**Background**
We supply garden goods to retail chains. We want a charcoal barbecue grill for families who cook on a terrace and store the grill in a shed. It stands on a wheeled cart and has a lid, a side shelf and a bottom shelf. Its users want to control the heat without moving the food.

**Goals**
- Cooking surface at least 500 × 360 mm, 700 to 900 mm above ground.
- The distance from fire to food changes by at least 100 mm during cooking, worked from outside with at most 30 N by hand. The fire stays within 3 degrees of level and where it is left.
- Fuel goes in under the food through a clear space of at least 240 × 110 mm. Ash comes out with the food in place.
- Air inlet and outlet each adjust from shut to at least 1,500 mm².
- The lid stays open by itself and shows the temperature inside.
- A place to keep 20 N of food warm; a side shelf of at least 230 × 350 mm; a crown-cap opener.
- Handles can be held bare-handed.

**Constraints**
- 30,000 a year.
- With the lid shut, at most 1,150 mm wide, 780 deep and 1,150 high; stored, at most 950 wide. Mass at most 25.5 kg.
- Spread loads: 100 N each on cooking surface, side shelf and bottom shelf; 35 N of fuel.
- Upright on a 10 degree slope, unladen with the lid shut, and on level ground with the side shelf laden.
- Safety rules: gaps under food at most 20 mm; metal at least 0.8 mm thick under the fuel and 0.7 mm under the ash.
- Outdoor use in rain; about 400 °C at the fire.
- The maker is a general metalware shop with machining, laser cutting, presses, folding, tube and wire work, welding and painting. Suppliers offer forgings, mouldings, castings, glass, plating, enamel, extrusions and standard hardware.

The designer's answer:

**1. What the loads come down to**

The static loads are small. Three cases shape the structure:
- The fire lift carries 35 N of fuel and about 20 N of its own ironwork, hot and dirty.
- The side shelf is a cantilever on a thin wall.
- The whole grill is lifted at one end to be rolled.

**2. A box, because the controls need flat walls**

A round bowl that holds a 500 × 360 mm surface is 616 mm across. With 214 mm of crank in front it is 830 mm deep, over the limit. I choose a rectangular firebox, 600 × 440 × 228 mm, of 1 mm DC01 steel. Its flat front takes the door and the crank.

Two welded grates of 4 mm stainless wire cover 560 × 401 mm, with their tops at 800 mm and gaps of 17.2 mm. The bars lie across flat 8 × 2 mm strips, which give each weld more length than a crossing wire. Cast iron would sear better, but a pair of 7 mm castings weighs 3.6 kg, against 1.3 kg. Spread over the 28 bars, 100 N bends each with 100 / 28 × 394 / 8 = 176 N·mm, or 28 MPa.

**3. Raising a fire without reaching into it**

A tray on hand-set hooks means reaching into the heat. A vertical M12 screw needs 100 / 1.75 = 57 turns and stands where the ash falls.

Instead, a crank screws inward through a brass bush in the front wall. Its domed tip pushes a paddle on a cross shaft, 63 mm below the shaft's axis. Two 220 mm arms on the shaft lift the tray.
- 22 turns × 1.75 mm = 38.5 mm of screw travel, which swings the arms 34 degrees. The tray rises 220 × sin 34° = 123 mm.
- The push peaks near mid-travel, with the arms 17 degrees below level and a paddle lever of 63 mm: 55 × 220 × cos 17° / 63 = 184 N. At a friction of 0.4, this push alone needs up to about 650 N·mm at thread and tip, or about 10 N on the 62 mm crank. Fully in, the paddle also presses the tip sideways with about 80 N, 58 mm beyond the 16 mm bush. That adds 0.4 × 6 × 80 × (2 × 58 / 16 + 1) = 1,584 N·mm, or 26 N.
- The lead angle is 2.9 degrees, so the thread holds the tray without a ratchet.

Links parallel to the arms, 38 mm below them, keep the hangers level. The crank is an 11 mm S355 rod with its M12 thread rolled on. The tray is 1 mm enamelled steel and lies loose over four lugs, so it lifts out once the grates are off.

The tip only pushes. If ash jams the lift, the crank cannot pull the tray down. That stays open: the paddle needs a second face to pull on.

**4. Feeding and clearing under the food**

The door covers an opening 274 mm wide. With the tray down, 129 mm stays free above the tray's wall at the sides and 140 mm under the shaft in the middle. With the tray up, at most 17 mm stays free above its wall, so the user lowers the fire to refuel. The lowered tray also stands 51 mm behind the front wall, and badly aimed charcoal drops into the ash drawer. A chute has to be added there.

The drawer is a drawn 0.8 mm pan that slides out forward on two tracks. Ramps at the track ends lift its rims when it goes back.

**5. Air, and a lid that leaks**

Each vent is a disc with six wedge openings over a matching wall: 6 × 307.5 = 1,845 mm². A turn of 30 degrees shuts it.

The lid stands 1.5 mm off the rim on silicone bumpers, without a gasket. That leaves 1.5 × 2,080 = 3,120 mm² open, more than a vent. Shut vents therefore do not smother the fire; how far they damp it has to be tested.

A one-piece hood would be a 227 mm deep draw. I roll a 0.8 mm shell and weld in two shallow drawn ends. The lid turns 90 degrees about pins behind the firebox. Its centre of mass, above the pins when shut, then lies behind them, and the hinge heels carry it. The warming rack hangs from the lid and stands on two swinging wire legs, so it moves back as the lid opens.

**6. Rolling and storing**

Four castors would need brakes. I put two 150 mm wheels on the right legs and two plastic feet on the left, so the feet are the brake. The push handle stands 667 mm from the axles. At 26.3 kg, lifting takes 258 × 274 / 667 = 106 N.

With the side shelf up, the grill is 1,014 mm wide; a fixed shelf would miss the 950 mm storage limit. The shelf therefore hangs on two screws a side, with a hook over the upper one. Lifted 15 mm, it swings down, and the width falls to 820 mm.

**7. Processes at 30,000 a year**

- **Small brackets, hinges, side walls and end rails:** progressive dies, with rounded outlines and holes clear of bends.
- **Long walls, tray and slats of the side shelf:** blanked, then folded on the brake, with open corners.
- **Door, lid ends and drawer:** drawn, with corner radii and open rims.
- **Legs and bottom-shelf slats:** stock tube, sawn; two slats are bent to a dish.
- **Handles:** stainless tube bent at about 1.5 diameters, with tapped collars welded in.
- **Rack and grip cages:** bent wire, resistance welded.
- **Grates:** straight wire and flat strip, resistance welded.
- **Wheels and feet:** moulded polypropylene. Vent grips are moulded silicone.
- **Pins, shoulder screws, axle bolts and bush:** cold headed.

Painted and powder-coated weldments are coated after welding. The bought parts are the thermometer, bumpers, screws, nuts, washers, spacer sleeves, clips and rivets.

**8. Order of assembly**

1. Weld the grates; weld and coat the leg frames, shelves, lid, rack and lift shaft.
2. Fit feet and wheels to the frames.
3. Build up the front wall: opener, door, latch, bush, crank, links, shaft and hangers.
4. Close the box with the left, right and rear walls, three screws a corner.
5. Join the frames with the bottom shelf and screw the firebox on.
6. Add the side shelf, rack legs, tray, grates and rack.
7. Pin on the finished lid, screw the rack to it and slide in the drawer.

**9. Check against the brief**

- **Cooking surface and height:** met, 560 × 401 mm at 800 mm.
- **Fire travel:** met, 123 mm.
- **Level:** met. Play of ±1.1 mm in pivots, screw seats and shaft sleeves over 31 mm gives 2.0 degrees at the bottom, of the 3 allowed.
- **Stays where left:** met, by the thread.
- **Hand force:** missed at a friction of 0.4: 10 + 26 = 36 N by the sums above. The crank needs a longer bush or a tip that slides more easily, then a test with ash in the thread.
- **Fuel space:** met with the tray down, 274 mm wide and at least 129 mm high.
- **Ash with food in place:** met; the drawer slides out below the grates.
- **Air:** met at the vents, 1,845 mm² each; the lid joint leaks more, and needs a seal if they can't govern the fire.
- **Lid stays open:** met. It has no stay or friction, so it drops freely on either side of its balance point and can crush a hand. The user has to lead it by its handle all the way, up and down, and the manual must warn of this. That isn't enough: a damper or friction hinge has to be added before release.
- **Temperature shown:** met, by a 400 °C thermometer.
- **Warming place and cap opener:** to be tested.
- **Side shelf size:** met, 269 × 404 mm.
- **Bare-handed handles:** to be tested. The lid handle's collars sit on the hot lid and can burn; the hand belongs on the tube between them. The manual must show that grip, and the tube's own heat has to be measured with the lid at its hottest. The collars still need insulating spacers.
- **Size:** met, 1,014 × 696 × 1,033 mm with the crank fully out.
- **Stored width:** met, 820 mm.
- **Mass:** missed. The pieces add up to an estimated 26.3 kg, 0.8 kg too much; with cast-iron grates it would be 28.6 kg. Where the 0.8 kg comes off has to be worked out, first in the lid, whose shell and ends weigh 4.2 kg. The model below doesn't have this saving, and that holds up its release.
- **Loads:** to be tested. By hand sums, a shelf board that takes the whole 100 N at its middle sees 123 MPa, against a yield of at least 140. Hooks and welds are not yet proven.
- **10 degree slope:** met. A centre of mass at most 700 mm high shifts at most 123 mm; the feet reach 226 mm from the middle.
- **Laden side shelf:** met. 100 N at its outer edge tips with 34 N·m, against about 64.
- **Gaps under the food:** met, 17.2 mm.
- **Metal under the fuel:** to be tested. The tray is 1.0 mm thick. The sides of its pressed ribs slope at 30 degrees, which leaves 1.0 × cos 30° = 0.87 mm if they stretch evenly; at 45 degrees they would thin to 0.7 mm. Pressed trays have to be cut open and gauged.
- **Metal under the ash:** 0.8 mm before drawing; the drawn corners are to be measured.
- **Rain and heat:** to be tested.
- **30,000 a year:** not shown; press, folding and welding hours have to be worked out.

One more weak spot: the drawer's handle holes leave only 1.3 mm to the pan's trimmed edge. A welded brace behind them carries the pull.

design.py (build123d, millimetres) builds the pieces and their assembly, and ends with product, the parts list, where each made piece names the folder of its shop programs. Its other words: bodies: what moves as one, the first standing still; joins: how the copies of a body hold; joints: a tree, each at 0 in the pose drawn; stops: copies that meet at the end of a range; loops: pins that close a linkage; order: each copy with the way it comes from, and how far; show: about six seconds of the product at work; along: threaded on before the wire is fixed; carries: the load of its use; yearly: how many are made in a year; spec: the ratings, loads, sizes and flows of such a product; turn: leaves its place by turning. Part 1 of 3:

FILE: design.py
"""Charcoal cart grill with a crank-raised tray."""
from math import cos, dist, radians, sin, tan, atan2, degrees

from build123d import *


# Sheet, fits and threads
THIN, SHEET, PLATE, TRIM = 0.8, 1, 2, 0.6
BEND_R, PRESS_R, SINK = 1, 1.6, 1.5  # inside radii of bends and pressings; depth of embossed panels
PLAY = 0.3
M5_HOLE, M6_HOLE, NUT_HOLE, RIVET_HOLE = 5.5, 6.6, 7, 3.3  # NUT_HOLE takes the pilot of a DIN 929 M5 weld nut
M8_WASHER, M18_WASHER, JAM_NUT, SHOULDER_HEAD, SHOULDER_HEAD_H = 1.6, 3, 6, 13, 3.6
SHOULDER_D, SHOULDER_L, SHOULDER_THREAD, PIVOT_HOLE, PIVOT_SEAT = 8, PLATE + 2 * PLAY, 9, 8.3, 6.2

# Firebox. On a wall, x runs to the right, y up from the firebox's lower edge and z outward.
W, D, H, BOX_Z = 600, 440, 228, 575
RIM, LEDGE, LEDGE_DROP, SIDE_RIM, SIDE_LIP, CORNER_FLANGE, ASH_SKIRT = 17, 12, 9, 10, 22, 20, 68
STIFF_T, STIFF_W, STIFF_RIB, STIFF_EDGE, STIFF_L, POST_L = 1.2, 33, 14, 9, 180, 200
CORNER_IN, CORNER_YS, CART_Y = 13, (21, 119, 217), 14
BUMPER_X, BUMPER_STEM, LID_GAP = 292.5, 4, 1.5
OPENER, OPENER_W, OPENER_H, OPENER_PITCH, OPENER_ROOT, OPENER_NOSE, OPENER_T, CAP_WINDOW = (-258, 99), 44, 88, 60, 20.5, 22, 1.5, (32, 16)
VENT_D, BOX_VENT, LID_VENT, VENT_TAB = 88, (0, 77), (-20, 327), -60
VENT_T, VENT_ARM, VENT_TAB_W, VENT_TAB_L, VENT_DROOP = 1.5, 49, 14, 24, 20
VENT_SOCKET, PIP_D, PIP_H, PIP_Z, WAVE_GAP = 17, 5, 0.7, 10, 0.7
GRATE_W, GRATE_D, GRATE_BARS, GRATE_PITCH, GRATE_RAIL_Y, GRATE_RAIL_W, GRATE_RAIL_T = 280, 401, 14, 21.2, 197, 8, 2

# Door and latch
DOOR_T, DOOR_Z, DOOR_W, DOOR_Y, DOOR_SIDE, DOOR_CROWN, DOOR_LAP, DOOR_BORDER = 1.5, 7.5, 296, 31, 189, 208, 11, 24
DOOR_PIN, LEAF_T, KNUCKLE_L, DOOR_HINGE_X, DOOR_HINGE_YS = 4, 1.5, 29, -153.5, (60, 144)
KNUCKLE_R = (DOOR_PIN + PLAY) / 2 + LEAF_T
CURL_R, CURL = KNUCKLE_R - LEAF_T / 2, 285
NOTCH = PRESS_R + DOOR_T + 0.5
DOOR_AXIS = DOOR_Z - DOOR_T + KNUCKLE_R - LEAF_T
DOOR_CLEVIS = (DOOR_PIN, 2 * KNUCKLE_L + PLAY, 6.8, 3.2, 0.6)  # shank, grip, head, groove, clip
LEAF_REACH = 10
LEAF_RIVETS = [(-LEAF_REACH, y) for y in (-7, 7)]
LATCH, LATCH_KNEE, LATCH_DROOP, LATCH_ROSE, STUB_D, LATCH_STUB = (81, 119), 40, 43, 26, 15, 22
LATCH_SOCKET, JOURNAL_D, SQUARE, SPINDLE_L, TONGUE_L, TONGUE_T, TONGUE_PLAY = 10, 12.8, 9, 17, 72, 3, 0.7
TONGUE_RAMP, TONGUE_LEAD, LATCH_WAVE = 12, 3, 1.2  # LATCH_WAVE is the fitted height of a wave washer that stands 2 high when free
JOURNAL_L = DOOR_T + LATCH_WAVE
ROD_D, ROD_BEND, ROD_TAP, SHAFT_TAP = 11, 18, 12, 13
GRIP_L, GRIP_START, CUP_D, CUP_H, CUP_R = 98, 9, 19.5, 9, 3
BOW_D, BOW_END, BOW_KNEE, BOW_ANGLE = 3, 7, 5, 32
BOW_BELLY = (GRIP_L / 2 - CUP_R - BOW_END) / sin(radians(BOW_ANGLE)) - BOW_KNEE
GRIP_ROD = GRIP_START + GRIP_L + PLAY - SHOULDER_L
BOW_SEAT = CUP_D / 2 - SHEET - BOW_D / 2

# Tray lift: the crank screws in against a paddle on the cross shaft; arms and links carry two level hangers, on which the tray lies loose
CRANK, CRANK_OUT, CRANK_R, BUSH_HEAD, BUSH_FLANGE = (216, 134), 47, 62, 23, 3
CRANK_THREAD, CRANK_PITCH, CRANK_TURNS, BUSH_D, BUSH_PITCH, BUSH_NECK, BUSH_CORNERS, BUSH_MOUTH = 12, 1.75, 22, 18, 1.5, 2.7, 20.4, 12.5
DOME_R, DOME_H, DOME_THREAD, CRANK_TIP = 8.5, 22, 13.5, 12  # DIN 1587 M12, and how far the crank goes into it
SHAFT_D, SHAFT_IN, SHAFT_Y, LINK_DROP, SHAFT_MOUTH, SLEEVE_L = 12, 25, 197, 38, 7, 3
MOUNT_W, MOUNT_LOW, MOUNT_TOP = 56, 24, 214
LIFT_W, ARM_L, PADDLE_LEAN, PADDLE_L, PADDLE_BACK, PADDLE_W = 500, 220, 17, 82, 37, 19.5
HANGER_T, HANGER_L, HANGER_DROP, HANGER_LUG, LUG_X, LUG_PITCH = 1.5, 230, 63, 14, 230, 216
TRAY_W, TRAY_D, TRAY_WALL, TRAY_HOLE, TRAY_PITCH = 486, 310, 40, 16, 36
RIB_L, RIB_W, RIB_H, RIBS = 190, 5, 2.5, [(x, k * TRAY_PITCH) for x in (-115, 115) for k in (-2, 0, 2)]
RIB_RUN = RIB_H * tan(radians(60))  # the ribs' sides slope at 30 degrees, so that they stay thick enough under the fuel
ARM_X = LIFT_W / 2 + PLAY
EAR_X = LIFT_W / 2 + SHOULDER_L
SHAFT_L = 2 * (ARM_X + PLATE)
DOME_CENTRE = SHAFT_IN + (SHAFT_Y - CRANK[1]) * tan(radians(PADDLE_LEAN)) + (PADDLE_BACK - DOME_R) / cos(radians(PADDLE_LEAN))
DOME_IN = DOME_CENTRE + DOME_R - DOME_H
BUSH_L = DOME_IN - JAM_NUT - CRANK_TURNS * CRANK_PITCH
CRANK_IN = DOME_IN + CRANK_TIP

# Lid: a crown of two arcs between upright front and back
LID_Z = BOX_Z + H + LID_GAP
LID_H, CROWN_Y, CROWN_R, BROW_R, BACK_R, KNEE_R = 227, 110, 640, 290, 35, 12
CROWN_BACK, CROWN_SWEEP, BROW_SWEEP, ROLL_FLAT = 6.5, 22, 19.5, 2
EDGE_W, EDGE_H, EDGE_L, SHELL_FOOT = 17, 20, 576, BEND_R + SHEET
BOSS_W, BOSS_L, BOSS_H, BOSS_R, BOSS_ANGLE = 264, 270, 2, 30, 9.5
END_FLANGE, END_FOOT, END_BORDER = 14, 9, 22
GAUGE_ANGLE, GAUGE_D, GAUGE_H, GAUGE_HOLE = 17.5, 68, 10, 10.5
BAND_Y, BAND_H, BAND_RETURN = 299, 37, 19
BAND_RIVETS = [(D / 2 - 12, BAND_Y + y) for y in (-13, 13)]
HINGE_X, HINGE_W, HINGE_L, HINGE_T, HINGE_OUT, HINGE_SHIFT, LID_PIN = 255, 30, 170, 2, 12, 4.2, 6
LID_CLEVIS = (LID_PIN, HINGE_W + HINGE_SHIFT + PLAY, 10, 5, 0.7)

# Warming rack, as (y, z) of its pivots in the lid, on the legs and in the firebox
RACK_REAR = (120, 886)
RACK_FRONT, RACK_FOOT, RACK_LEG_X = (-40, 886), (75, 790), 284
WIRE_D, EYE_R, HOOK_R, RACK_BARS, RACK_PITCH = 4, 4.7, 6, 8, 19
EYE_ANGLE, NECK_ANGLE, LOOP_ANGLE, HOOK_L = 270, 60, 250, 12
LID_NUT_L, PASS_Y, PASS_W, PASS_FOOT = 15, -18, 50, 5  # the rack's screws pass the foot of the lid's ends at PASS_Y
NECK_L = 2 * EYE_R * sin(radians(NECK_ANGLE))
SET_DOWN = 0.04  # of resistance-welded wires
RACK_X = RACK_LEG_X - WIRE_D - PLAY
BAR_L = 2 * RACK_X + WIRE_D
RACK_D, RACK_LEG_L = dist(RACK_REAR, RACK_FRONT), dist(RACK_FRONT, RACK_FOOT)

# Handles: span, reach to the tube's middle, tube, bend radius
LID_HANDLE, DRAWER_HANDLE, PUSH_HANDLE = (246, 52, 16, 24), (180, 52, 16, 24), (380, 93, 22, 35)
PUSH_Y, ROSE_H, ROSE_D, PUSH_ROSE_D, SPIGOT_L = 188, 4, 28, 36, 10

# Ash drawer
FASCIA_W, FASCIA_H, FASCIA_D, FASCIA_Y = 494, 35, 8, -9
DRAWER_W, DRAWER_RIM, DRAWER_DEPTH, DRAWER_BACK, DRAWER_CORNER, DRAWER_FILLET, RIM_R = 466, 13, 23, 205, 16, 4, 2.4
RIM_TAPER, BRACE_W, BRACE_H, BRACE_Y = (10, 35), 25, 18, -0.6
TRACK_Y, TRACK_GAP, RAMP_W, RAMP_L, RAMP_DROP = -2, 3, 10.5, 27, 12
DRAWER_FRONT = THIN - FASCIA_D - D / 2

# Cart
LEG_W, LEG_D, LEG_R, CAP_H, CAP_TAB = 50, 30, 2, 25, 26
LEG_X, LEG_Y = W / 2 - SHEET - LEG_W / 2, (D - LEG_D) / 2
INNER_Y = D / 2 - LEG_D
RAIL_T, RAIL_DROP, EAR_W, EAR_H, EAR_PITCH = 1.2, 25, 42, 31, 334
LOW_Z, LOW_H, LOW_L, LOW_FLANGE, LOW_SCREW_PITCH = 162, 40, 574, 12, 19
RIVNUT_D, RIVNUT_HEAD = 7, 0.8
LOW_Y = INNER_Y - RIVNUT_HEAD
SLAT_W, SLAT_H, SLAT_R, SLAT_PITCH, DISH_END, DISH_RUN, DISH_KNEE, DISH_ANGLE = 30, 10, 1.6, 81, 25, 30, 60, 11
SLAT_L = 2 * (LOW_Y - SHEET - BEND_R)
DISH_R = (SLAT_L / 2 - DISH_END - DISH_RUN * cos(radians(DISH_ANGLE))) / sin(radians(DISH_ANGLE)) - DISH_KNEE
FOOT_H, FOOT_LIP, FOOT_SEAT, FOOT_WALL, FOOT_SCREW_Z = 62, 6.5, 40, 3, 79
WHEEL_R, WHEEL_W, WHEEL_WALL, WELL_R, LUGS, LUG_H, HUB_IN, HUB_OUT = 75, 36, 2.5, 45, 40, 2.5, 20, 4
AXLE_D, AXLE_HOLE, AXLE_END, WASHER_T, RIGHT_LEG_Z = 10, 10.2, 12, 2, 55
SPOKE_H, SPOKE_TURN = 12, 10
AXLE_FLATS, AXLE_HEAD = 16, 5
WHEEL_Y = D / 2 + WASHER_T + HUB_IN + PLAY
AXLE_L = WHEEL_Y + HUB_OUT + PLAY - INNER_Y

# Side shelf, about its lower pivot
SHELF_OUT, SHELF_Z, SHELF_PINS, SHELF_LIFT, SHELF_Y = 29, 684, 43, 15, 202
SIDE_RAIL_X, SIDE_RAIL_Z, SIDE_RAIL_L, SIDE_RAIL_H, SIDE_FLANGE = 16, 16, 265, 48, 15
HOOK_DEPTH, HOOK_RAMP = 8, 23
BOARD_W, BOARD_H, BOARD_PITCH = 50, 13, 73
BRACKET_Y, BRACKET_H, BRACKET_SCREW, BRACKET_PITCH = SHELF_Y - SHEET - PLATE - PLAY, 80, 18, 56
BRACKET_MID = SHELF_Z + SHELF_PINS / 2 - BOX_Z

SIDES = (-1, 1)
ON_BASE = (Align.CENTER, Align.CENTER, Align.MIN)
HANGING = (Align.CENTER, Align.CENTER, Align.MAX)
CART_TABS = [(s * LEG_X, CART_Y) for s in SIDES]
CART_EARS = [(s * EAR_PITCH / 2, CART_Y) for s in SIDES]
CORNER_HOLES = [(s * (D / 2 - CORNER_IN), y) for s in SIDES for y in CORNER_YS]
OPENER_HOLES = [(OPENER[0], OPENER[1] + s * OPENER_PITCH / 2) for s in SIDES]
BRACKET_HOLES = [(s * (BRACKET_Y - BRACKET_SCREW), BRACKET_MID + k * BRACKET_PITCH / 2) for s in SIDES for k in SIDES]
FIXED_LEAVES = [(DOOR_HINGE_X, y - KNUCKLE_L / 2) for y in DOOR_HINGE_YS]
DOOR_LEAVES = [(DOOR_HINGE_X, y + KNUCKLE_L / 2) for y in DOOR_HINGE_YS]
DOOR_RIVETS = [(x + u, y + v) for x, y in FIXED_LEAVES for u, v in LEAF_RIVETS]


# ---- Features that several pieces share

def folded(plane, points, t, length, r=BEND_R):
    """Bent sheet, centred on the plane. The points run along one face, with the metal on their left."""
    corners = [Vector(p) for p in points]
    lefts = [(b - a).normalized().rotate(Axis.Z, 90) for a, b in zip(corners, corners[1:])]
    middle = [p + (a + b) / (1 + a.dot(b)) * t / 2 for p, a, b in zip(corners, lefts[:1] + lefts, lefts + lefts[-1:])]
    with BuildPart() as sheet:
        with BuildSketch(plane):
            with BuildLine():
                FilletPolyline(*middle, radius=r + t / 2)
            trace(line_width=t)
        extrude(amount=length / 2, both=True)
    return sheet.part


def pierce(points, d, plane=Plane.XY, reach=4):
    """Holes through the sheet that lies at the plane."""
    with Locations(*[plane.location * Pos(p) for p in points]):
        Cylinder(d / 2, 2 * reach, mode=Mode.SUBTRACT)


def neck_hole(point):
    """A hexagonal hole that keeps the crank's bush from turning."""
    with BuildSketch() as hole, Locations(point):
        RegularPolygon(BUSH_D / 2 + 0.1, 6, major_radius=False)
        fillet(hole.vertices(), 0.5)
    extrude(hole.sketch, PLATE, both=True, mode=Mode.SUBTRACT)


def pan_form(outline, panel, depth, t, skin):
    """The solid form of a shallow pan of sheet t, skin under its outside: its face on z = 0 with a sunk panel, its rim turned down."""
    with BuildPart() as form:
        with BuildSketch(Plane.XY.offset(-skin)):
            add(outline)
            offset(amount=-skin)
        extrude(amount=-depth)
        fillet(form.edges().group_by(Axis.Z)[-1], PRESS_R + t - skin)
        with BuildSketch(Plane.XY.offset(-skin)):
            add(panel)
            offset(amount=skin * tan(radians(15)))
        extrude(amount=-SINK, taper=60, mode=Mode.SUBTRACT)
    return form.part


def bent(path, d, wall=0):
    """Rod, wire or tube along a path."""
    with BuildPart() as rod:
        with BuildSketch(Plane(path @ 0, z_dir=path % 0)):
            Circle(d / 2)
            if wall:
                Circle(d / 2 - wall, mode=Mode.SUBTRACT)
        sweep(path=path)
    return rod.part


def turned(*points):
    """A round piece from its (radius, z) outline."""
    with BuildPart() as piece:
        with BuildSketch(Plane.XZ):
            Polygon(*points, align=None)
        revolve(axis=Axis.Z)
    return piece.part


def vent_openings():
    with BuildSketch() as wedge:
        Polygon((0, 3), (9, 38), (-9, 38), align=None)
        fillet(wedge.vertices(), 1.5)
    with BuildSketch() as star:
        with PolarLocations(0, 6):
            add(wedge.sketch)
        Circle(M5_HOLE / 2)
    return star.sketch


def door_outline(inset, r):
    x, low, side = DOOR_W / 2 - inset, DOOR_Y + inset, DOOR_SIDE - 0.8 * inset
    with BuildSketch() as arch:
        with BuildLine():
            Polyline((-x, side), (-x, low), (x, low), (x, side))
            ThreePointArc((x, side), (0, DOOR_CROWN - inset), (-x, side))
        make_face()
        fillet(arch.vertices(), r)
    return arch.sketch


def lid_outline(inset, foot=0, foot_r=0):
    """The lid seen from the right, above its lower edge."""
    with BuildSketch() as side:
        with BuildLine():
            crown = CenterArc((CROWN_Y, LID_H - CROWN_R), CROWN_R - inset, 90 - CROWN_BACK, CROWN_BACK + CROWN_SWEEP)
            flat = Line(crown @ 1, crown @ 1 + crown % 1 * ROLL_FLAT)
            brow = JernArc(flat @ 1, flat % 1, BROW_R - inset, BROW_SWEEP)
            front, back = brow @ 1 + brow % 1 * 60, crown @ 0 - crown % 0 * 60
            Polyline(brow @ 1, front, (front.X, foot), (back.X, foot), back, crown @ 0)
        make_face()
        Rectangle(D - 2 * inset, 3 * LID_H, mode=Mode.INTERSECT)
        fillet(side.vertices().group_by(Axis.X)[-1].sort_by(Axis.Y)[-1], max(BACK_R - inset, 8))
        fillet(side.vertices().group_by(Axis.X)[0].sort_by(Axis.Y)[-1], max(KNEE_R - inset, 8))
        if foot_r:
            fillet(side.vertices().group_by(Axis.Y)[0], foot_r)
    return side.sketch


# ---- Firebox

def long_panel():
    """Front or rear wall: rim and grate ledge above, a flange below, and flanges for the corner nuts at the ends."""
    x = W / 2 - SHEET
    with BuildPart() as panel:
        add(folded(Plane.YZ, [(H, 2 - RIM), (H, 0), (0, 0), (0, -RIM)], SHEET, W - 8))
        add(folded(Plane.YZ, [(H - LEDGE_DROP, -RIM - LEDGE), (H - LEDGE_DROP, -RIM), (H, -RIM), (H, -4)], SHEET, W - 2 * SIDE_RIM - 4))
        add(folded(Plane.XZ.offset(-H / 2), [(x, -CORNER_FLANGE), (x, 0), (-x, 0), (-x, -CORNER_FLANGE)], SHEET, H - 6))
        pierce([(y, -CORNER_IN) for y in CORNER_YS], NUT_HOLE, Plane.YZ, W)
        pierce(CART_TABS, NUT_HOLE)
    return panel.part


def make_front_panel():
    with BuildPart() as panel:
        add(long_panel())
        extrude(door_outline(DOOR_LAP, 10), -SHEET, dir=(0, 0, 1), mode=Mode.SUBTRACT)
        pierce(OPENER_HOLES, NUT_HOLE)
        pierce(DOOR_RIVETS, RIVET_HOLE)
        neck_hole(CRANK)
        pierce([(s * BUMPER_X, -RIM / 2) for s in SIDES], BUMPER_STEM, Plane.XZ.offset(-H), 2)
    return panel.part


def make_rear_panel():
    return long_panel()


def side_panel(side):
    """End wall: a rim whose lip carries the rack's leg and props the long walls apart, and a skirt that covers the drawer's track."""
    with BuildPart() as panel:
        add(folded(Plane.YZ, [(H - SIDE_LIP, -SIDE_RIM), (H, -SIDE_RIM), (H, 0), (0, 0), (0, -ASH_SKIRT)], SHEET, D - 2 * RIM - 2))
        with BuildSketch(), Locations((0, H / 2)):
            RectangleRounded(D - 2 * SHEET, H - 6, 1)
        extrude(amount=-SHEET)
        with BuildSketch(Plane.XY.offset(-SIDE_RIM)), Locations((0, H - SIDE_LIP)):
            Rectangle(D - 2 * SHEET, SIDE_LIP - 6, align=(Align.CENTER, Align.MIN))
        extrude(amount=SHEET)
        pierce(CORNER_HOLES, M5_HOLE)
        pierce(CART_EARS, NUT_HOLE)
        pierce([(side * RACK_FOOT[0], RACK_FOOT[1] - BOX_Z)], WIRE_D + 0.4, Plane.XY.offset(-SIDE_RIM))
    return panel.part


def make_left_panel():
    with BuildPart() as panel:
        add(side_panel(-1))
        with BuildSketch(), Locations(BOX_VENT):
            add(vent_openings())
        extrude(amount=-SHEET, mode=Mode.SUBTRACT)
        pierce([(s * PUSH_HANDLE[0] / 2, PUSH_Y) for s in SIDES], M6_HOLE)
    return panel.part


def make_right_panel():
    with BuildPart() as panel:
        add(side_panel(1))
        pierce(BRACKET_HOLES, M5_HOLE)
    return panel.part


def stiffener(length, holes, d):
    """An angle behind a wall, under z = 0, with its rib toward -x."""
    rib = STIFF_EDGE - STIFF_W
    with BuildPart() as angle:
        add(folded(Plane.XZ, [(STIFF_EDGE, 0), (rib, 0), (rib, -STIFF_RIB)], STIFF_T, length))
        pierce(holes, d)
    return angle.part


def make_wall_stiffener():
    """Backs the push handle or a shelf bracket; turned over, it serves the other end of the wall."""
    spots = [(PUSH_HANDLE[0] / 2, PUSH_Y), *BRACKET_HOLES[2:]]
    return stiffener(STIFF_L, [(x - PUSH_HANDLE[0] / 2, s * (y - H / 2)) for x, y in spots for s in SIDES], NUT_HOLE)


def make_door_post():
    """Backs the door's hinges."""
    return stiffener(POST_L, [(0, y - H / 2) for _, y in DOOR_RIVETS], RIVET_HOLE)


def make_vent_disc():
    """The tab lies along +x."""
    tip = Vector(VENT_ARM, 0) + Vector(0, VENT_TAB_L).rotate(Axis.Z, -VENT_DROOP)
    with BuildPart() as disc:
        with BuildSketch():
            Circle(VENT_D / 2)
            add(vent_openings(), mode=Mode.SUBTRACT)
        extrude(amount=VENT_T)
        add(folded(Plane.XZ, [(VENT_D / 2 - 3, 0), (VENT_ARM, 0), tip], VENT_T, VENT_TAB_W, VENT_T))
        pierce([(0, PIP_Z)], PIP_D + 0.1, Plane(VENT_GRIP * Plane.YZ.location))
    return disc.part


def make_vent_grip():
    """Pushed onto the tab until its pip drops into the tab's hole."""
    with BuildPart() as grip:
        with BuildSketch():
            RectangleRounded(13, 24, 2.5)
        extrude(amount=22, taper=1)
        fillet(grip.edges().group_by(Axis.Z)[-1], 1.5)
        Box(VENT_T, VENT_TAB_W, VENT_SOCKET, align=ON_BASE, mode=Mode.SUBTRACT)
        with Locations(along_x(1, VENT_T / 2, 0, PIP_Z) * OVER):
            Cone(PIP_D / 2, PIP_D / 2 - PIP_H, PIP_H, align=ON_BASE)
    return grip.part

def make_opener():
    low, nose = Vector(0, -OPENER_ROOT, 0), Vector(0, 0, OPENER_NOSE)
    with BuildPart() as opener:
        add(folded(Plane.YZ, [(-OPENER_H / 2, 0), (-OPENER_ROOT, 0), (0, OPENER_NOSE), (OPENER_ROOT, 0), (OPENER_H / 2, 0)], OPENER_T, OPENER_W, OPENER_T))
        with BuildSketch():
            SlotOverall(OPENER_H, OPENER_W, rotation=90)
        extrude(amount=30, mode=Mode.INTERSECT)
        with BuildSketch(Plane(low + (nose - low) * 0.55, x_dir=(1, 0, 0), z_dir=Vector(1, 0, 0).cross(nose - low))):
            RectangleRounded(*CAP_WINDOW, 1.5)
        extrude(amount=OPENER_T, mode=Mode.SUBTRACT)
        pierce([(0, s * OPENER_PITCH / 2) for s in SIDES], M5_HOLE)
    return opener.part


def make_grate_bar():
    with BuildPart() as bar:
        Cylinder(WIRE_D / 2, GRATE_D)
    return bar.part


def make_grate_rail():
    """A flat strip under the bars; the outer two of each grate rest on the ledges of the long walls."""
    with BuildPart() as rail:
        Box(GRATE_W, GRATE_RAIL_W, GRATE_RAIL_T, align=ON_BASE)
    return rail.part


# ---- Door

def door_form(skin, depth=DOOR_Z - 0.1):
    return pan_form(door_outline(0, 14), door_outline(DOOR_BORDER, 8), depth, DOOR_T, skin)

def make_door():
    with BuildPart() as door:
        add(door_form(0))
        add(door_form(DOOR_T), mode=Mode.SUBTRACT)
        with Locations(*[(-DOOR_W / 2, y) for _, y in DOOR_LEAVES]):
            Box(2 * NOTCH, KNUCKLE_L + 1, 3 * DOOR_Z, mode=Mode.SUBTRACT)
        pierce([LATCH], JOURNAL_D + PLAY)
    return door.part


def make_fixed_leaf():
    """It lies on the panel toward -x and stands up to a knuckle about the y axis, high enough for the door to swing back onto the opener."""
    base = LEAF_T / 2 - DOOR_AXIS
    with BuildPart() as leaf:
        with BuildSketch(Plane.XZ):
            with BuildLine():
                FilletPolyline((-LEAF_REACH - 6, base), (-CURL_R, base), (-CURL_R, 0), radius=BEND_R + LEAF_T / 2)
                CenterArc((0, 0), CURL_R, 180, -CURL)
            trace(line_width=LEAF_T)
        extrude(amount=KNUCKLE_L / 2, both=True)
        pierce(LEAF_RIVETS, RIVET_HOLE, Plane.XY.offset(base))
    return leaf.part


def make_door_leaf():
    """It runs to +x, under the door's skin."""
    with BuildPart() as leaf:
        with BuildSketch(Plane.XZ):
            with BuildLine():
                Line((26, -CURL_R), (0, -CURL_R))
                CenterArc((0, 0), CURL_R, -90, -CURL)
            trace(line_width=LEAF_T)
        extrude(amount=KNUCKLE_L / 2, both=True)
    return leaf.part


def clevis_pin(d, grip, head, groove, clip):
    """A headed pin with a rolled groove for its E-clip."""
    r, low = d / 2, -grip - clip - 0.05
    return turned((0, 2), (head / 2 - 0.5, 2), (head / 2, 1.5), (head / 2, 0), (r, 0), (r, -grip), (groove / 2, -grip), (groove / 2, low),
                  (r, low), (r, low - 1.5), (r - 0.5, low - 2), (0, low - 2))


def make_door_pin():
    return clevis_pin(*DOOR_CLEVIS)


def make_latch_spindle():
    """Rose and socket outside the door; journal, square and M8 thread inside."""
    with BuildPart() as spindle:
        Cylinder(LATCH_ROSE / 2, ROSE_H, align=ON_BASE)
        fillet(spindle.edges().sort_by(Axis.Z)[-1], 2)
        Cylinder(STUB_D / 2, LATCH_STUB, align=ON_BASE)
        with Locations((0, 0, LATCH_STUB)):
            Hole(ROD_D / 2 + 0.05, LATCH_SOCKET)
        Cylinder(JOURNAL_D / 2, JOURNAL_L, align=HANGING)
        Box(SQUARE, SQUARE, JOURNAL_L + TONGUE_T - 0.3, align=HANGING)
        Cylinder(4, SPINDLE_L, align=HANGING)
    return spindle.part


def grip_rod(*points):
    """A bent rod, tapped M6 for the shoulder screw on which its grip turns."""
    with BuildLine() as path:
        FilletPolyline(*points, radius=ROD_BEND)
    with BuildPart() as rod:
        add(bent(path.wire(), ROD_D))
        with Locations(Plane(points[-1], z_dir=Vector(points[-1]) - Vector(points[-2]))):
            Hole(3, ROD_TAP)
    return rod.part


def make_latch_handle():
    knee = Vector(0, 0, LATCH_KNEE)
    return grip_rod((0, 0, LATCH_STUB - LATCH_SOCKET), knee, knee + Vector(0, 0, GRIP_ROD).rotate(Axis.X, LATCH_DROOP))


def make_latch_tongue():
    """Its tip slopes away from the panel, and draws the door shut."""
    crank = DOOR_Z - SINK - JOURNAL_L + SHEET + TONGUE_PLAY
    with BuildPart() as tongue:
        add(folded(Plane.XZ, [(TONGUE_L, -crank - TONGUE_LEAD), (TONGUE_L - TONGUE_RAMP, -crank), (20 + crank, -crank), (20, 0), (-12, 0)], TONGUE_T, 22, TONGUE_T))
        corners = tongue.edges().filter_by(lambda edge: abs(edge.length - TONGUE_T) < 0.01).group_by(Axis.X)
        fillet(corners[0] + corners[-1], 9)
        Box(SQUARE + 0.2, SQUARE + 0.2, 3 * TONGUE_T, mode=Mode.SUBTRACT)
    return tongue.part


def cup_form(skin, height=CUP_H):
    with BuildPart() as form:
        with Locations((0, 0, skin)):
            Cylinder(CUP_D / 2 - skin, height, align=ON_BASE)
        fillet(form.edges().sort_by(Axis.Z)[0], CUP_R - skin)
    return form.part


def cup(hole):
    with BuildPart() as piece:
        add(cup_form(0))
        add(cup_form(SHEET), mode=Mode.SUBTRACT)
        pierce([(0, 0)], hole)
    return piece.part


def make_grip_collar():
    return cup(ROD_D + PLAY)


def make_grip_cap():
    return cup(PIVOT_HOLE)


def make_grip_bow():
    """One wire of a cage grip, from cup to cup along z."""
    with BuildLine() as path:
        end = Line((0, CUP_R), (0, CUP_R + BOW_END))
        out = JernArc(end @ 1, end % 1, BOW_KNEE, -BOW_ANGLE)
        bow = JernArc(out @ 1, out % 1, BOW_BELLY, 2 * BOW_ANGLE)
        back = JernArc(bow @ 1, bow % 1, BOW_KNEE, -BOW_ANGLE)
        Line(back @ 1, (0, GRIP_L - CUP_R))
    return bent(Plane.XZ * path.wire(), BOW_D)


# ---- Tray lift

def make_crank():
    """An M12 thread is rolled up on the rod, from its tip to the stop ring."""
    with BuildPart() as crank:
        add(grip_rod((0, 0, -CRANK_IN), (0, 0, CRANK_OUT), (0, -CRANK_R, CRANK_OUT), (0, -CRANK_R, CRANK_OUT + ROD_BEND + GRIP_ROD)))
        with Locations((0, 0, BUSH_FLANGE)):
            Cylinder(CRANK_THREAD / 2, CRANK_IN + BUSH_FLANGE, align=HANGING)
    return crank.part


def make_stop_ring():
    return ring(19, ROD_D + 0.2, PLATE)


def make_crank_bush():
    """M12 inside, M18 x 1.5 outside; its hexagonal neck sits in panel and bracket, and its mouth clears the end of the crank's thread."""
    with BuildPart() as bush:
        Cylinder(BUSH_HEAD / 2, BUSH_FLANGE, align=ON_BASE)
        fillet(bush.edges().sort_by(Axis.Z)[-1], 1)
        with BuildSketch():
            RegularPolygon(BUSH_D / 2, 6, major_radius=False)
            Circle(BUSH_CORNERS / 2, mode=Mode.INTERSECT)
        extrude(amount=-BUSH_NECK)
        Cylinder(BUSH_D / 2, BUSH_L, align=HANGING)
        Hole(CRANK_THREAD / 2)
        Cylinder(BUSH_MOUTH / 2, BUSH_FLANGE, align=ON_BASE, mode=Mode.SUBTRACT)
    return bush.part


def make_left_bracket():
    """The shaft's sleeve turns in the upper hole of its ear, and the link's pivot is bolted in the lower."""
    shaft = SHEET - SHAFT_IN
    with BuildPart() as bracket:
        add(folded(Plane.XZ.offset(LINK_DROP / 2), [(0, shaft - 13), (0, 0), (-28, 0)], PLATE, LINK_DROP + 26))
        fillet(bracket.edges().filter_by(Axis.X).group_by(Axis.Z)[0], 10)
        fillet(bracket.edges().filter_by(Axis.Z).group_by(Axis.X)[0], 3)
        pierce([(0, shaft)], SHAFT_D + PLAY, Plane.YZ)
        pierce([(-LINK_DROP, shaft)], PIVOT_SEAT, Plane.YZ)
    return bracket.part


def make_right_bracket():
    """Its foot also carries the crank's bush, and its rib leads the tray's weight to the folds of the front panel."""
    shaft, low, top = SHEET - SHAFT_IN, MOUNT_LOW - SHAFT_Y, MOUNT_TOP - SHAFT_Y
    with BuildPart() as bracket:
        add(folded(Plane.XZ.offset(-(low + top) / 2), [(PLATE, shaft - 13), (PLATE, 0), (-MOUNT_W, 0)], PLATE, top - low, PLATE))
        with BuildSketch(Plane.YZ) as ear:
            Polygon((top, 5), (low, 5), (low, -STIFF_RIB), (-2 * LINK_DROP, -STIFF_RIB), (-LINK_DROP - 10, shaft - 13), (top, shaft - 13), align=None)
            fillet(ear.vertices().filter_by(lambda v: v.Y < 0), 8)
        extrude(amount=MOUNT_W, both=True, mode=Mode.INTERSECT)
        fillet(bracket.edges().filter_by(Axis.Z).group_by(Axis.X)[0], 8)
        pierce([(0, shaft)], SHAFT_D + PLAY, Plane.YZ)
        pierce([(-LINK_DROP, shaft)], PIVOT_SEAT, Plane.YZ)
        neck_hole((CRANK[0] - EAR_X, CRANK[1] - SHAFT_Y))
    return bracket.part


def make_cross_shaft():
    with BuildPart() as shaft:
        Cylinder(SHAFT_D / 2, SHAFT_L)
        with Locations(*[Plane((0, 0, s * SHAFT_L / 2), z_dir=(0, 0, s)) for s in SIDES]):
            CounterSinkHole(3, SHAFT_MOUTH / 2, SHAFT_TAP, 90)
    return shaft.part


def make_paddle():
    """A channel hung on the shaft by its cheeks; the crank's dome slides on its floor."""
    x, floor = PADDLE_W / 2, -PADDLE_BACK
    with BuildPart() as paddle:
        add(folded(Plane.XZ.offset(PADDLE_L / 2 - 6), [(x, 11), (x, floor), (-x, floor), (-x, 11)], PLATE, PADDLE_L + 12))
        with BuildSketch(Plane.YZ) as cheek:
            Polygon((-12, floor - 5), (-12, floor + 8.5), (12, -8), (12, 11), (-12, 11), (-52, floor + 8.5), (-PADDLE_L, floor + 8.5), (-PADDLE_L, floor - 5), align=None)
            fillet(cheek.vertices().filter_by(lambda v: v.Y > -10), 8)
            fillet(cheek.vertices().filter_by(lambda v: abs(v.Y - floor - 8.5) < 0.01), 2)
            Circle(SHAFT_D / 2 + 0.05, mode=Mode.SUBTRACT)
        extrude(amount=PADDLE_W, both=True, mode=Mode.INTERSECT)
    return paddle.part


def make_lift_arm():
    with BuildPart() as arm:
        with BuildSketch() as outline:
            Polygon((-13, -13), (ARM_L + 10, -10), (ARM_L + 10, 10), (-13, 13), align=None)
            fillet(outline.vertices(), 9)
        extrude(amount=PLATE / 2, both=True)
        pierce([(0, 0)], SHAFT_D + 0.1)
        pierce([(ARM_L, 0)], PIVOT_HOLE)
    return arm.part


def make_lift_link():
    with BuildPart() as link:
        with BuildSketch(), Locations((ARM_L / 2, 0)):
            SlotCenterToCenter(ARM_L, 18)
        extrude(amount=PLATE / 2, both=True)
        pierce([(0, 0), (ARM_L, 0)], PIVOT_HOLE)
    return link.part


def make_tray_hanger():
    """Hangs by arm and link at x = 0. The tray lies on its foot, over two lugs; turned round, it serves the other side."""
    lug, foot, y = LUG_X - EAR_X, -HANGER_DROP, HANGER_L / 2
    with BuildPart() as hanger:
        add(folded(Plane.XZ, [(0, 10), (0, foot), (lug + HANGER_T, foot)], HANGER_T, HANGER_L, HANGER_T))
        with BuildSketch(Plane.YZ) as web:
            Polygon((-y, foot - 5), (y, foot - 5), (y, foot + 10), (30, foot + 22), (10, 10), (-10, 10), (-30, foot + 22), (-y, foot + 10), align=None)
            fillet(web.vertices().filter_by(lambda v: v.Y > foot), 6)
        extrude(amount=-lug, both=True, mode=Mode.INTERSECT)
        with GridLocations(0, LUG_PITCH, 1, 2):
            add(folded(Plane.XZ, [(lug + 5, foot), (lug, foot), (lug, foot + 10)], HANGER_T, HANGER_LUG, HANGER_T))
        fillet(hanger.edges().filter_by(Axis.X).filter_by(lambda e: abs(e.center().Z - foot - 10) < 0.01 and e.center().X < lug), 5)
        pierce([(0, 0), (0, -LINK_DROP)], PIVOT_SEAT, Plane.YZ)
    return hanger.part


def make_tray():
    """It lifts off the hangers' lugs to be emptied."""
    x, y = TRAY_W / 2, TRAY_D / 2
    with BuildPart() as tray:
        add(folded(Plane.YZ, [(-y, TRAY_WALL), (-y, 0), (y, 0), (y, TRAY_WALL)], SHEET, TRAY_W - 6))
        add(folded(Plane.XZ, [(-x, TRAY_WALL), (-x, 0), (x, 0), (x, TRAY_WALL)], SHEET, TRAY_D - 6))
        for skin, mode in ((SHEET, Mode.ADD), (0, Mode.SUBTRACT)):
            with BuildSketch(Plane.XY.offset(skin)), Locations(*RIBS):
                SlotOverall(RIB_L + 2 * RIB_RUN, RIB_W + 2 * RIB_RUN)
            extrude(amount=RIB_H, taper=60, mode=mode)
        with BuildSketch():
            with GridLocations(TRAY_PITCH, TRAY_PITCH, 13, 8):
                Circle(TRAY_HOLE / 2)
            with GridLocations(2 * LUG_X - HANGER_T, LUG_PITCH, 2, 2):
                RectangleRounded(3 * HANGER_T, HANGER_LUG + 3, 1)
        extrude(amount=SHEET, mode=Mode.SUBTRACT)
    return tray.part


def make_shoulder_screw():
    with BuildPart() as screw:
        Cylinder(SHOULDER_HEAD / 2, SHOULDER_HEAD_H, align=ON_BASE)
        fillet(screw.edges().sort_by(Axis.Z)[-1], 2)
        Cylinder(SHOULDER_D / 2, SHOULDER_L, align=HANGING)
        Cylinder(3, SHOULDER_L + SHOULDER_THREAD, align=HANGING)
        cross_recess(6, SHOULDER_HEAD_H)
    return screw.part


# ---- Lid

def lid_boss(skin):
    """The raised panel on the crown, about the crown's axis: a rounded rectangle laid on the arc, with slopes of 30 degrees."""
    top = CROWN_R + BOSS_H - skin
    rims = []
    for r, level in ((top - 4, top - 40), (top - 4, 0), (top + 1, 0), (top + 1, top + 5)):
        grow = (top - r) / tan(radians(30)) - skin * tan(radians(15))
        with BuildSketch() as flat:
            RectangleRounded(BOSS_W + 2 * grow, BOSS_L + 2 * grow, BOSS_R + grow)
        edges = [[edge @ (k / 6) for k in range(7)] for edge in flat.wire().order_edges()]
        rims.append(Wire([Edge.make_spline([(p.X, r * sin(p.Y / CROWN_R), level or r * cos(p.Y / CROWN_R)) for p in edge]) for edge in edges]))
    with BuildPart() as boss:
        add(Solid.make_loft(rims, ruled=True))
        Cylinder(top, W, rotation=(0, 90, 0), mode=Mode.INTERSECT)
    return boss.part


def lid_form(skin, width=W - 2 * TRIM, foot=SHELL_FOOT):
    with BuildPart() as form:
        with BuildSketch(Plane.YZ):
            add(lid_outline(skin, foot))
        extrude(amount=width / 2, both=True)
        with Locations(Pos(0, CROWN_Y, LID_H - CROWN_R) * Rot(BOSS_ANGLE, 0, 0)):
            add(lid_boss(skin))
    return form.part


def make_lid_shell():
    """Its cut edges end above the bends of the two edge angles."""
    with BuildPart() as shell:
        add(lid_form(0))
        add(lid_form(THIN), mode=Mode.SUBTRACT)
        pierce([(0, 0)], GAUGE_HOLE, Plane(GAUGE_SEAT))
        pierce([(s * LID_HANDLE[0] / 2, BAND_Y - H - LID_GAP) for s in SIDES], M6_HOLE, Plane.XZ.offset(D / 2))
    return shell.part


def make_lid_edge():
    """A return along the lid's front or back that lies over the firebox's rim and backs the hinges. It is welded in, as a fold would lock the shell on its punch"""
    return folded(Plane.YZ, [(-EDGE_W, 0), (0, 0), (0, EDGE_H)], SHEET, EDGE_L)


def lid_end_form(side, skin, depth=END_FLANGE):
    facing = Pos(0, H + LID_GAP) * Rot(0, 90 - 90 * side, 0)
    return pan_form(facing * lid_outline(THIN, 0, 6), facing * lid_outline(END_BORDER, END_BORDER, 12), depth, THIN, skin)


def rack_pass(side):
    with BuildSketch() as notch, Locations((side * PASS_Y, -PASS_FOOT)):
        Trapezoid(PASS_W, END_FOOT + 0.5 - PASS_FOOT, 35, align=(Align.CENTER, Align.MAX))
        fillet(notch.vertices().group_by(Axis.Y)[-1], 8)
    return notch.sketch


def lid_end(side):
    """Its flange lies under the shell and narrows to the foot, which is notched to pass the rack's screws."""
    lean = degrees(atan2(END_FLANGE - END_FOOT, LID_H))
    with BuildPart() as end:
        add(lid_end_form(side, 0))
        add(lid_end_form(side, THIN), mode=Mode.SUBTRACT)
        split(bisect_by=Plane(Pos(0, H + LID_GAP, -END_FOOT) * Rot(-lean, 0, 0)))
        extrude(Plane.XZ.offset(-H - LID_GAP) * rack_pass(side), 2 * THIN, both=True, mode=Mode.SUBTRACT)
        pierce([(-side * x, y) for x, y in BAND_RIVETS], RIVET_HOLE)
        pierce([(side * RACK_REAR[0], RACK_REAR[1] - BOX_Z)], NUT_HOLE)
    return end.part


def make_left_lid_end():
    with BuildPart() as end:
        add(lid_end(-1))
        with BuildSketch(), Locations(LID_VENT):
            add(vent_openings())
        extrude(amount=-SINK - THIN, mode=Mode.SUBTRACT)
    return end.part


def make_right_lid_end():
    return lid_end(1)


def make_band():
    x = W / 2
    with BuildPart() as band:
        add(folded(Plane.XZ, [(-x, -BAND_RETURN), (-x, 0), (x, 0), (x, -BAND_RETURN)], TRIM, BAND_H, TRIM))
        fillet(band.edges().filter_by(Axis.X).group_by(Axis.Z)[0], 2)
        pierce([(s * LID_HANDLE[0] / 2, 0) for s in SIDES], M6_HOLE)
        pierce([(y - BAND_Y, u - D / 2) for u, y in BAND_RIVETS], RIVET_HOLE, Plane.YZ, W)
    return band.part


def make_hinge_half():
    """A channel strap; the pin lies along x, HINGE_OUT above its base. At 90 degrees each half's heel lands on the other's base."""
    x, heel, start = HINGE_W / 2, HINGE_OUT - HINGE_T, 6
    with BuildPart() as half:
        add(folded(Plane.XZ.offset(-(HINGE_L + start) / 2), [(-x, 5), (-x, 0), (x, 0), (x, 5)], HINGE_T, HINGE_L - start, HINGE_T))
        with BuildSketch(Plane.YZ.offset(x), Plane.YZ.offset(HINGE_T - x)) as ear:
            Polygon((HINGE_L, 5), (HINGE_L, 7), (36, 16), (0, 32), (-heel, 32), (-heel, 18), (-8, 14), (-8, 5), align=None)
            fillet(ear.vertices().sort_by_distance((-8, 5))[0], 7.5)
            fillet(ear.vertices().group_by(Axis.Y)[-1], 2)
        extrude(amount=-HINGE_T)
        pierce([(0, HINGE_OUT)], LID_PIN + PLAY, Plane.YZ, HINGE_W)
    return half.part


def make_lid_pin():
    return clevis_pin(*LID_CLEVIS)


def make_rack_side():
    """An eye at each end, RACK_D apart along x."""
    with BuildLine() as path:
        CenterArc((0, 0), EYE_R, 90, EYE_ANGLE)
        Line((0, EYE_R), (RACK_D, EYE_R))
        CenterArc((RACK_D, 0), EYE_R, 90, -EYE_ANGLE)
    return bent(path.wire(), WIRE_D)


def make_rack_bar():
    with BuildPart() as bar:
        Cylinder(WIRE_D / 2, BAR_L)
    return bar.part


def make_rack_leg():
    """A hook along z at the origin, and an eye at RACK_LEG_L along x whose neck is cranked onto its middle."""
    with BuildLine() as path:
        FilletPolyline((0, 0, HOOK_L), (0, 0, 0), (RACK_LEG_L - NECK_L, 0, 0), radius=HOOK_R)
        neck = JernArc((RACK_LEG_L - NECK_L, 0), (1, 0), EYE_R, -NECK_ANGLE)
        JernArc(neck @ 1, neck % 1, EYE_R, LOOP_ANGLE)
    return bent(path.wire(), WIRE_D)


# ---- Handles and drawer

def handle(span, reach, d, r):
    with BuildLine() as path:
        FilletPolyline((-span / 2, 0, ROSE_H), (-span / 2, 0, reach), (span / 2, 0, reach), (span / 2, 0, ROSE_H), radius=r)
    return bent(path.wire(), d, SHEET)


def make_lid_handle():
    return handle(*LID_HANDLE)


def make_drawer_handle():
    return handle(*DRAWER_HANDLE)


def make_push_handle():
    return handle(*PUSH_HANDLE)

def rose(d, tube):
    """A collar with a spigot in the tube's end, tapped M6."""
    with BuildPart() as piece:
        Cylinder(d / 2, ROSE_H, align=ON_BASE)
        fillet(piece.edges().sort_by(Axis.Z)[-1], 2.5)
        Cylinder(tube / 2 - SHEET - 0.05, ROSE_H + SPIGOT_L, align=ON_BASE)
        Hole(3)
    return piece.part


def make_handle_rose():
    return rose(ROSE_D, LID_HANDLE[2])


def make_push_rose():
    return rose(PUSH_ROSE_D, PUSH_HANDLE[2])


def drawer_form(skin):
    """The solid form of the ash pan, skin under its outside, hanging from a plate whose underside is its rim."""
    with BuildPart() as form:
        with BuildSketch(Plane.XY.offset(skin)), Locations((0, (DRAWER_BACK + DRAWER_FRONT) / 2)):
            RectangleRounded(DRAWER_W - 2 * skin, DRAWER_BACK - DRAWER_FRONT - 2 * skin, DRAWER_CORNER - skin)
        extrude(amount=-DRAWER_DEPTH)
        fillet(form.edges().group_by(Axis.Z)[0], DRAWER_FILLET - skin)
        with Locations((0, 0, skin)):
            Box(DRAWER_W + 60, D + 60, 10, align=ON_BASE)
        fillet(form.faces().filter_by(Axis.Z).sort_by(Axis.Z)[1].inner_wires()[0].edges(), RIM_R + skin)
    return form.part


def drawer_rim():
    """The pan seen from above; the rim tapers at the back, to find its tracks."""
    x, y, (across, along) = DRAWER_W / 2 + DRAWER_RIM, DRAWER_BACK + DRAWER_RIM, RIM_TAPER
    with BuildSketch() as rim:
        Polygon((-x, DRAWER_FRONT - 5), (x, DRAWER_FRONT - 5), (x, y - along), (x - across, y), (across - x, y), (-x, y - along), align=None)
        fillet(rim.vertices().filter_by(lambda v: v.Y > 0), 10)
    return rim.sketch

def make_drawer():
    """A drawn pan, tight at its corners. Its rims run on the tracks at z = 0, and are trimmed off at the front."""
    with BuildPart() as drawer:
        add(drawer_form(0))
        add(drawer_form(THIN), mode=Mode.SUBTRACT)
        extrude(drawer_rim(), 2 * DRAWER_DEPTH, both=True, mode=Mode.INTERSECT)
        with Locations((0, DRAWER_FRONT, -RIM_R)):
            Box(W, 2 * DRAWER_CORNER, 10, align=ON_BASE, mode=Mode.SUBTRACT)
        pierce([(s * DRAWER_HANDLE[0] / 2, FASCIA_Y - TRACK_Y) for s in SIDES], M6_HOLE, Plane.XZ.offset(-DRAWER_FRONT))
    return drawer.part


def make_drawer_brace():
    """An angle behind the pan's front wall, which leads the handle's moment to the side walls."""
    with BuildPart() as brace:
        add(folded(Plane.YZ, [(0, -BRACE_W), (0, 0), (-BRACE_H, 0)], SHEET, DRAWER_W - 2 * DRAWER_CORNER))
        pierce([(s * DRAWER_HANDLE[0] / 2, FASCIA_Y - BRACE_Y) for s in SIDES], M6_HOLE)
    return brace.part


def make_fascia():
    """All four edges are turned back; the upper one stops against the firebox."""
    x = FASCIA_W / 2
    with BuildPart() as fascia:
        add(channel(FASCIA_H, FASCIA_D, FASCIA_W - 4, THIN))
        add(folded(Plane.XZ, [(x, -FASCIA_D), (x, 0), (-x, 0), (-x, -FASCIA_D)], THIN, FASCIA_H - 4))
        pierce([(s * DRAWER_HANDLE[0] / 2, 0) for s in SIDES], M6_HOLE)
    return fascia.part


# ---- Cart

def cart_leg(low):
    """Square-cut tube, with holes for the shelf's rivet nuts in the face toward +y."""
    with BuildPart() as leg:
        with BuildSketch(Plane.XY.offset(low)):
            RectangleRounded(LEG_W, LEG_D, LEG_R)
            RectangleRounded(LEG_W - 2 * SHEET, LEG_D - 2 * SHEET, LEG_R - SHEET, mode=Mode.SUBTRACT)
        extrude(amount=BOX_Z - low)
        pierce([(0, LOW_Z + s * LOW_SCREW_PITCH / 2) for s in SIDES], RIVNUT_D, Plane.XZ.offset(-LEG_D / 2))
    return leg.part


def make_foot_leg():
    with BuildPart() as leg:
        add(cart_leg(FOOT_SEAT))
        pierce([(0, FOOT_SCREW_Z)], RIVNUT_D, Plane.XZ.offset(-LEG_D / 2))
    return leg.part


def make_wheel_leg():
    with BuildPart() as leg:
        add(cart_leg(RIGHT_LEG_Z))
        pierce([(0, WHEEL_R)], AXLE_HOLE, Plane.XZ, LEG_D)
    return leg.part


def make_leg_cap():
    x = LEG_W / 2
    with BuildPart() as cap:
        add(folded(Plane.XZ.offset(2 + CAP_H / 2), [(-x, 2 - LEG_D), (-x, 0), (x, 0), (x, 2 - LEG_D)], SHEET, CAP_H))
        with BuildSketch(), Locations((0, 10)):
            RectangleRounded(CAP_TAB, 30, 2)
        extrude(amount=SHEET)
        pierce([(0, CART_Y)], M5_HOLE)
    return cap.part


def make_end_rail():
    """A trough between two legs: ears for the firebox outside, the drawer's track inside. The track runs on past the legs, as ramps that lead the drawer in."""
    inner, lip = -LEG_W - SHEET, (DRAWER_W - W) / 2 + TRACK_GAP
    knee, tip = INNER_Y + 3, INNER_Y + RAMP_L
    with BuildPart() as rail:
        section = [(TRACK_Y, lip), (TRACK_Y, inner + RAIL_T), (RAIL_T - RAIL_DROP, inner + RAIL_T), (RAIL_T - RAIL_DROP, 0), (2, 0)]
        add(folded(Plane.YZ, section, RAIL_T, 2 * INNER_Y))
        ramps = [(tip, TRACK_Y - RAMP_DROP), (knee, TRACK_Y), (-knee, TRACK_Y), (-tip, TRACK_Y - RAMP_DROP)]
        add(folded(Plane.XY.offset(lip + RAMP_W / 2), ramps, RAIL_T, RAMP_W, 2 * RAIL_T))
        with BuildSketch(), Locations(*[(x, EAR_H / 2 - 10) for x, _ in CART_EARS]):
            RectangleRounded(EAR_W, EAR_H + 20, 15)
        extrude(amount=RAIL_T)
        pierce(CART_EARS, M5_HOLE)
    return rail.part


def channel(height, flange, length, t=SHEET):
    """Its web's outer face lies on z = 0 and its flanges run to -z."""
    y = height / 2
    return folded(Plane.YZ, [(y, -flange), (y, 0), (-y, 0), (-y, -flange)], t, length)


def make_shelf_rail():
    with BuildPart() as rail:
        add(channel(LOW_H, LOW_FLANGE, LOW_L))
        pierce([p.position for p in GridLocations(2 * LEG_X, LOW_SCREW_PITCH, 2, 2)], M5_HOLE)
    return rail.part


def slat(path):
    with BuildPart() as tube:
        with BuildSketch(Plane.XZ.offset(SLAT_L / 2)):
            RectangleRounded(SLAT_W, SLAT_H, SLAT_R)
            RectangleRounded(SLAT_W - 2 * THIN, SLAT_H - 2 * THIN, SLAT_R - THIN, mode=Mode.SUBTRACT)
        sweep(path=path)
    return tube.part


def make_slat():
    with BuildLine(Plane.YZ) as path:
        Line((-SLAT_L / 2, 0), (SLAT_L / 2, 0))
    return slat(path.wire())


def make_dished_slat():
    with BuildLine() as path:
        end = Line((-SLAT_L / 2, 0), (DISH_END - SLAT_L / 2, 0))
        knee = JernArc(end @ 1, end % 1, DISH_KNEE, -DISH_ANGLE)
        down = PolarLine(knee @ 1, DISH_RUN, -DISH_ANGLE)
        dish = JernArc(down @ 1, down % 1, DISH_R, 2 * DISH_ANGLE)
        up = PolarLine(dish @ 1, DISH_RUN, DISH_ANGLE)
        back = JernArc(up @ 1, up % 1, DISH_KNEE, -DISH_ANGLE)
        Line(back @ 1, (SLAT_L / 2, 0))
    return slat(Plane.YZ * path.wire())


def foot_form():
    """A socket round the leg, and a tongue inside it."""
    with BuildPart() as foot:
        for rows, mode in ((((0, FOOT_LIP), (2, FOOT_LIP), (3.5, 5.6), (18, 5.3), (FOOT_H, 2.2)), Mode.ADD),
                           (((0, 2.8), (18, 2.3), (FOOT_SEAT - FOOT_WALL, 1)), Mode.SUBTRACT)):
            for z, grow in rows:
                with BuildSketch(Plane.XY.offset(z)):
                    RectangleRounded(LEG_W + 2 * grow, LEG_D + 2 * grow, LEG_R + grow / 2)
            loft(ruled=True, mode=mode)
        with BuildSketch(Plane.XY.offset(FOOT_SEAT)):
            RectangleRounded(LEG_W - 0.08, LEG_D - 0.08, LEG_R)
        extrude(amount=FOOT_H - FOOT_SEAT, taper=-0.5, mode=Mode.SUBTRACT)
        with BuildSketch(Plane.XY.offset(FOOT_SEAT)):
            RectangleRounded(18, FOOT_WALL, 1)
        extrude(amount=FOOT_SCREW_Z + 9 - FOOT_SEAT, taper=0.5)
    return foot.part


def make_foot():
    """The tip of the foot screw pins the tongue."""
    with BuildPart() as foot:
        add(foot_form())
        pierce([(0, FOOT_SCREW_Z)], M5_HOLE, Plane.XZ)
    return foot.part


def make_wheel():
    """The outer face looks to +z; tyre and spokes are cored out from behind."""
    z, w, r, bore = WHEEL_W / 2, WHEEL_WALL, WHEEL_R - LUG_H, AXLE_D / 2 + 0.15
    with BuildPart() as wheel:
        with BuildSketch(Plane.XZ) as tyre:
            Polygon((WELL_R, 0), (WELL_R + 0.5, 2 - z), (WELL_R + w - 0.3, 2 - z), (WELL_R + w + 0.5, 0), (WELL_R + w + 1.2, z - w), (r - w - 0.7, z - w),
                    (r - w + 0.2, -z), (r - 0.4, -z), (r, 0), (r - 0.5, z), (WELL_R + 0.7, z), align=None)
            fillet(tyre.vertices().sort_by_distance((r, z))[0], 8)
            fillet(tyre.vertices().sort_by_distance((r - w - 0.7, z - w))[0], 8 - w)
            fillet(tyre.vertices().sort_by_distance((WELL_R, z))[0], 2)
            Polygon((bore, 0), (bore + 0.2, -HUB_IN), (7.6, -HUB_IN), (8.1, -w / 2), (WELL_R + 1, -w / 2), (WELL_R + 1, w / 2), (16.5, w / 2), (16, 14), (14, 14), (13.6, w / 2),
                    (8.4, w / 2), (8.2, HUB_OUT), (bore + 0.05, HUB_OUT), align=None)
        revolve(axis=Axis.Z)
        with BuildPart(mode=Mode.PRIVATE) as spoke:
            with BuildSketch(Plane.YZ.offset(15)) as ridge:
                Polygon((-4.5, 0), (4.5, 0), (3.5, SPOKE_H), (-3.5, SPOKE_H), align=None)
                fillet(ridge.vertices().group_by(Axis.Y)[-1], 3)
            extrude(amount=WELL_R - 13.5)
        with BuildPart(mode=Mode.PRIVATE) as hollow:
            with BuildSketch(Plane.XY.offset(-w / 2)), Locations((30.5, 0)):
                SlotOverall(27, 4.2)
            extrude(amount=SPOKE_H - w / 2, taper=4)
        with BuildPart(mode=Mode.PRIVATE) as rib:
            with BuildSketch(Plane.YZ.offset(7)):
                Polygon((-1, 0), (-0.6, -SPOKE_H), (0.6, -SPOKE_H), (1, 0), align=None)
            extrude(amount=WELL_R - 5.5)
        with PolarLocations(0, 6, SPOKE_TURN):
            add(spoke.part)
            add(hollow.part, mode=Mode.SUBTRACT)
        with PolarLocations(0, 3, SPOKE_TURN + 30):
            add(rib.part)
        for s, start in ((1, 0), (-1, 180 / LUGS)):
            with BuildPart(mode=Mode.PRIVATE) as lug:
                with BuildSketch(Plane.XZ.rotated((0, 0, -4))) as side:
                    if s > 0:
                        Polygon((r - 1, 0), (WHEEL_R, 0), (WHEEL_R - 0.6, z + 1), (r - 11, z + 1), (r - 11.5, z - 1), (r - 5, z - 2), (r - 1.5, z - 6), align=None)
                    else:
                        Polygon((r - 1, 0), (r - 1, 1 - z), (WHEEL_R - 0.6, 1 - z), (WHEEL_R, 0), align=None)
                    fillet(side.vertices().sort_by_distance((WHEEL_R, s * z))[0], 10 if s > 0 else 1.5)
                revolve(axis=Axis.Z, revolution_arc=8)
                with BuildSketch(Plane.YZ):
                    Polygon((-4, 0), (4, 0), (3.3, s * (z + 2)), (-3.3, s * (z + 2)), align=None)
                extrude(amount=WHEEL_R + 1, dir=(1, 0, 0), mode=Mode.INTERSECT)
            with PolarLocations(0, LUGS, start):
                add(lug.part)
        with PolarLocations(29, 3, SPOKE_TURN - 30):
            Hole(3.5)
    return wheel.part
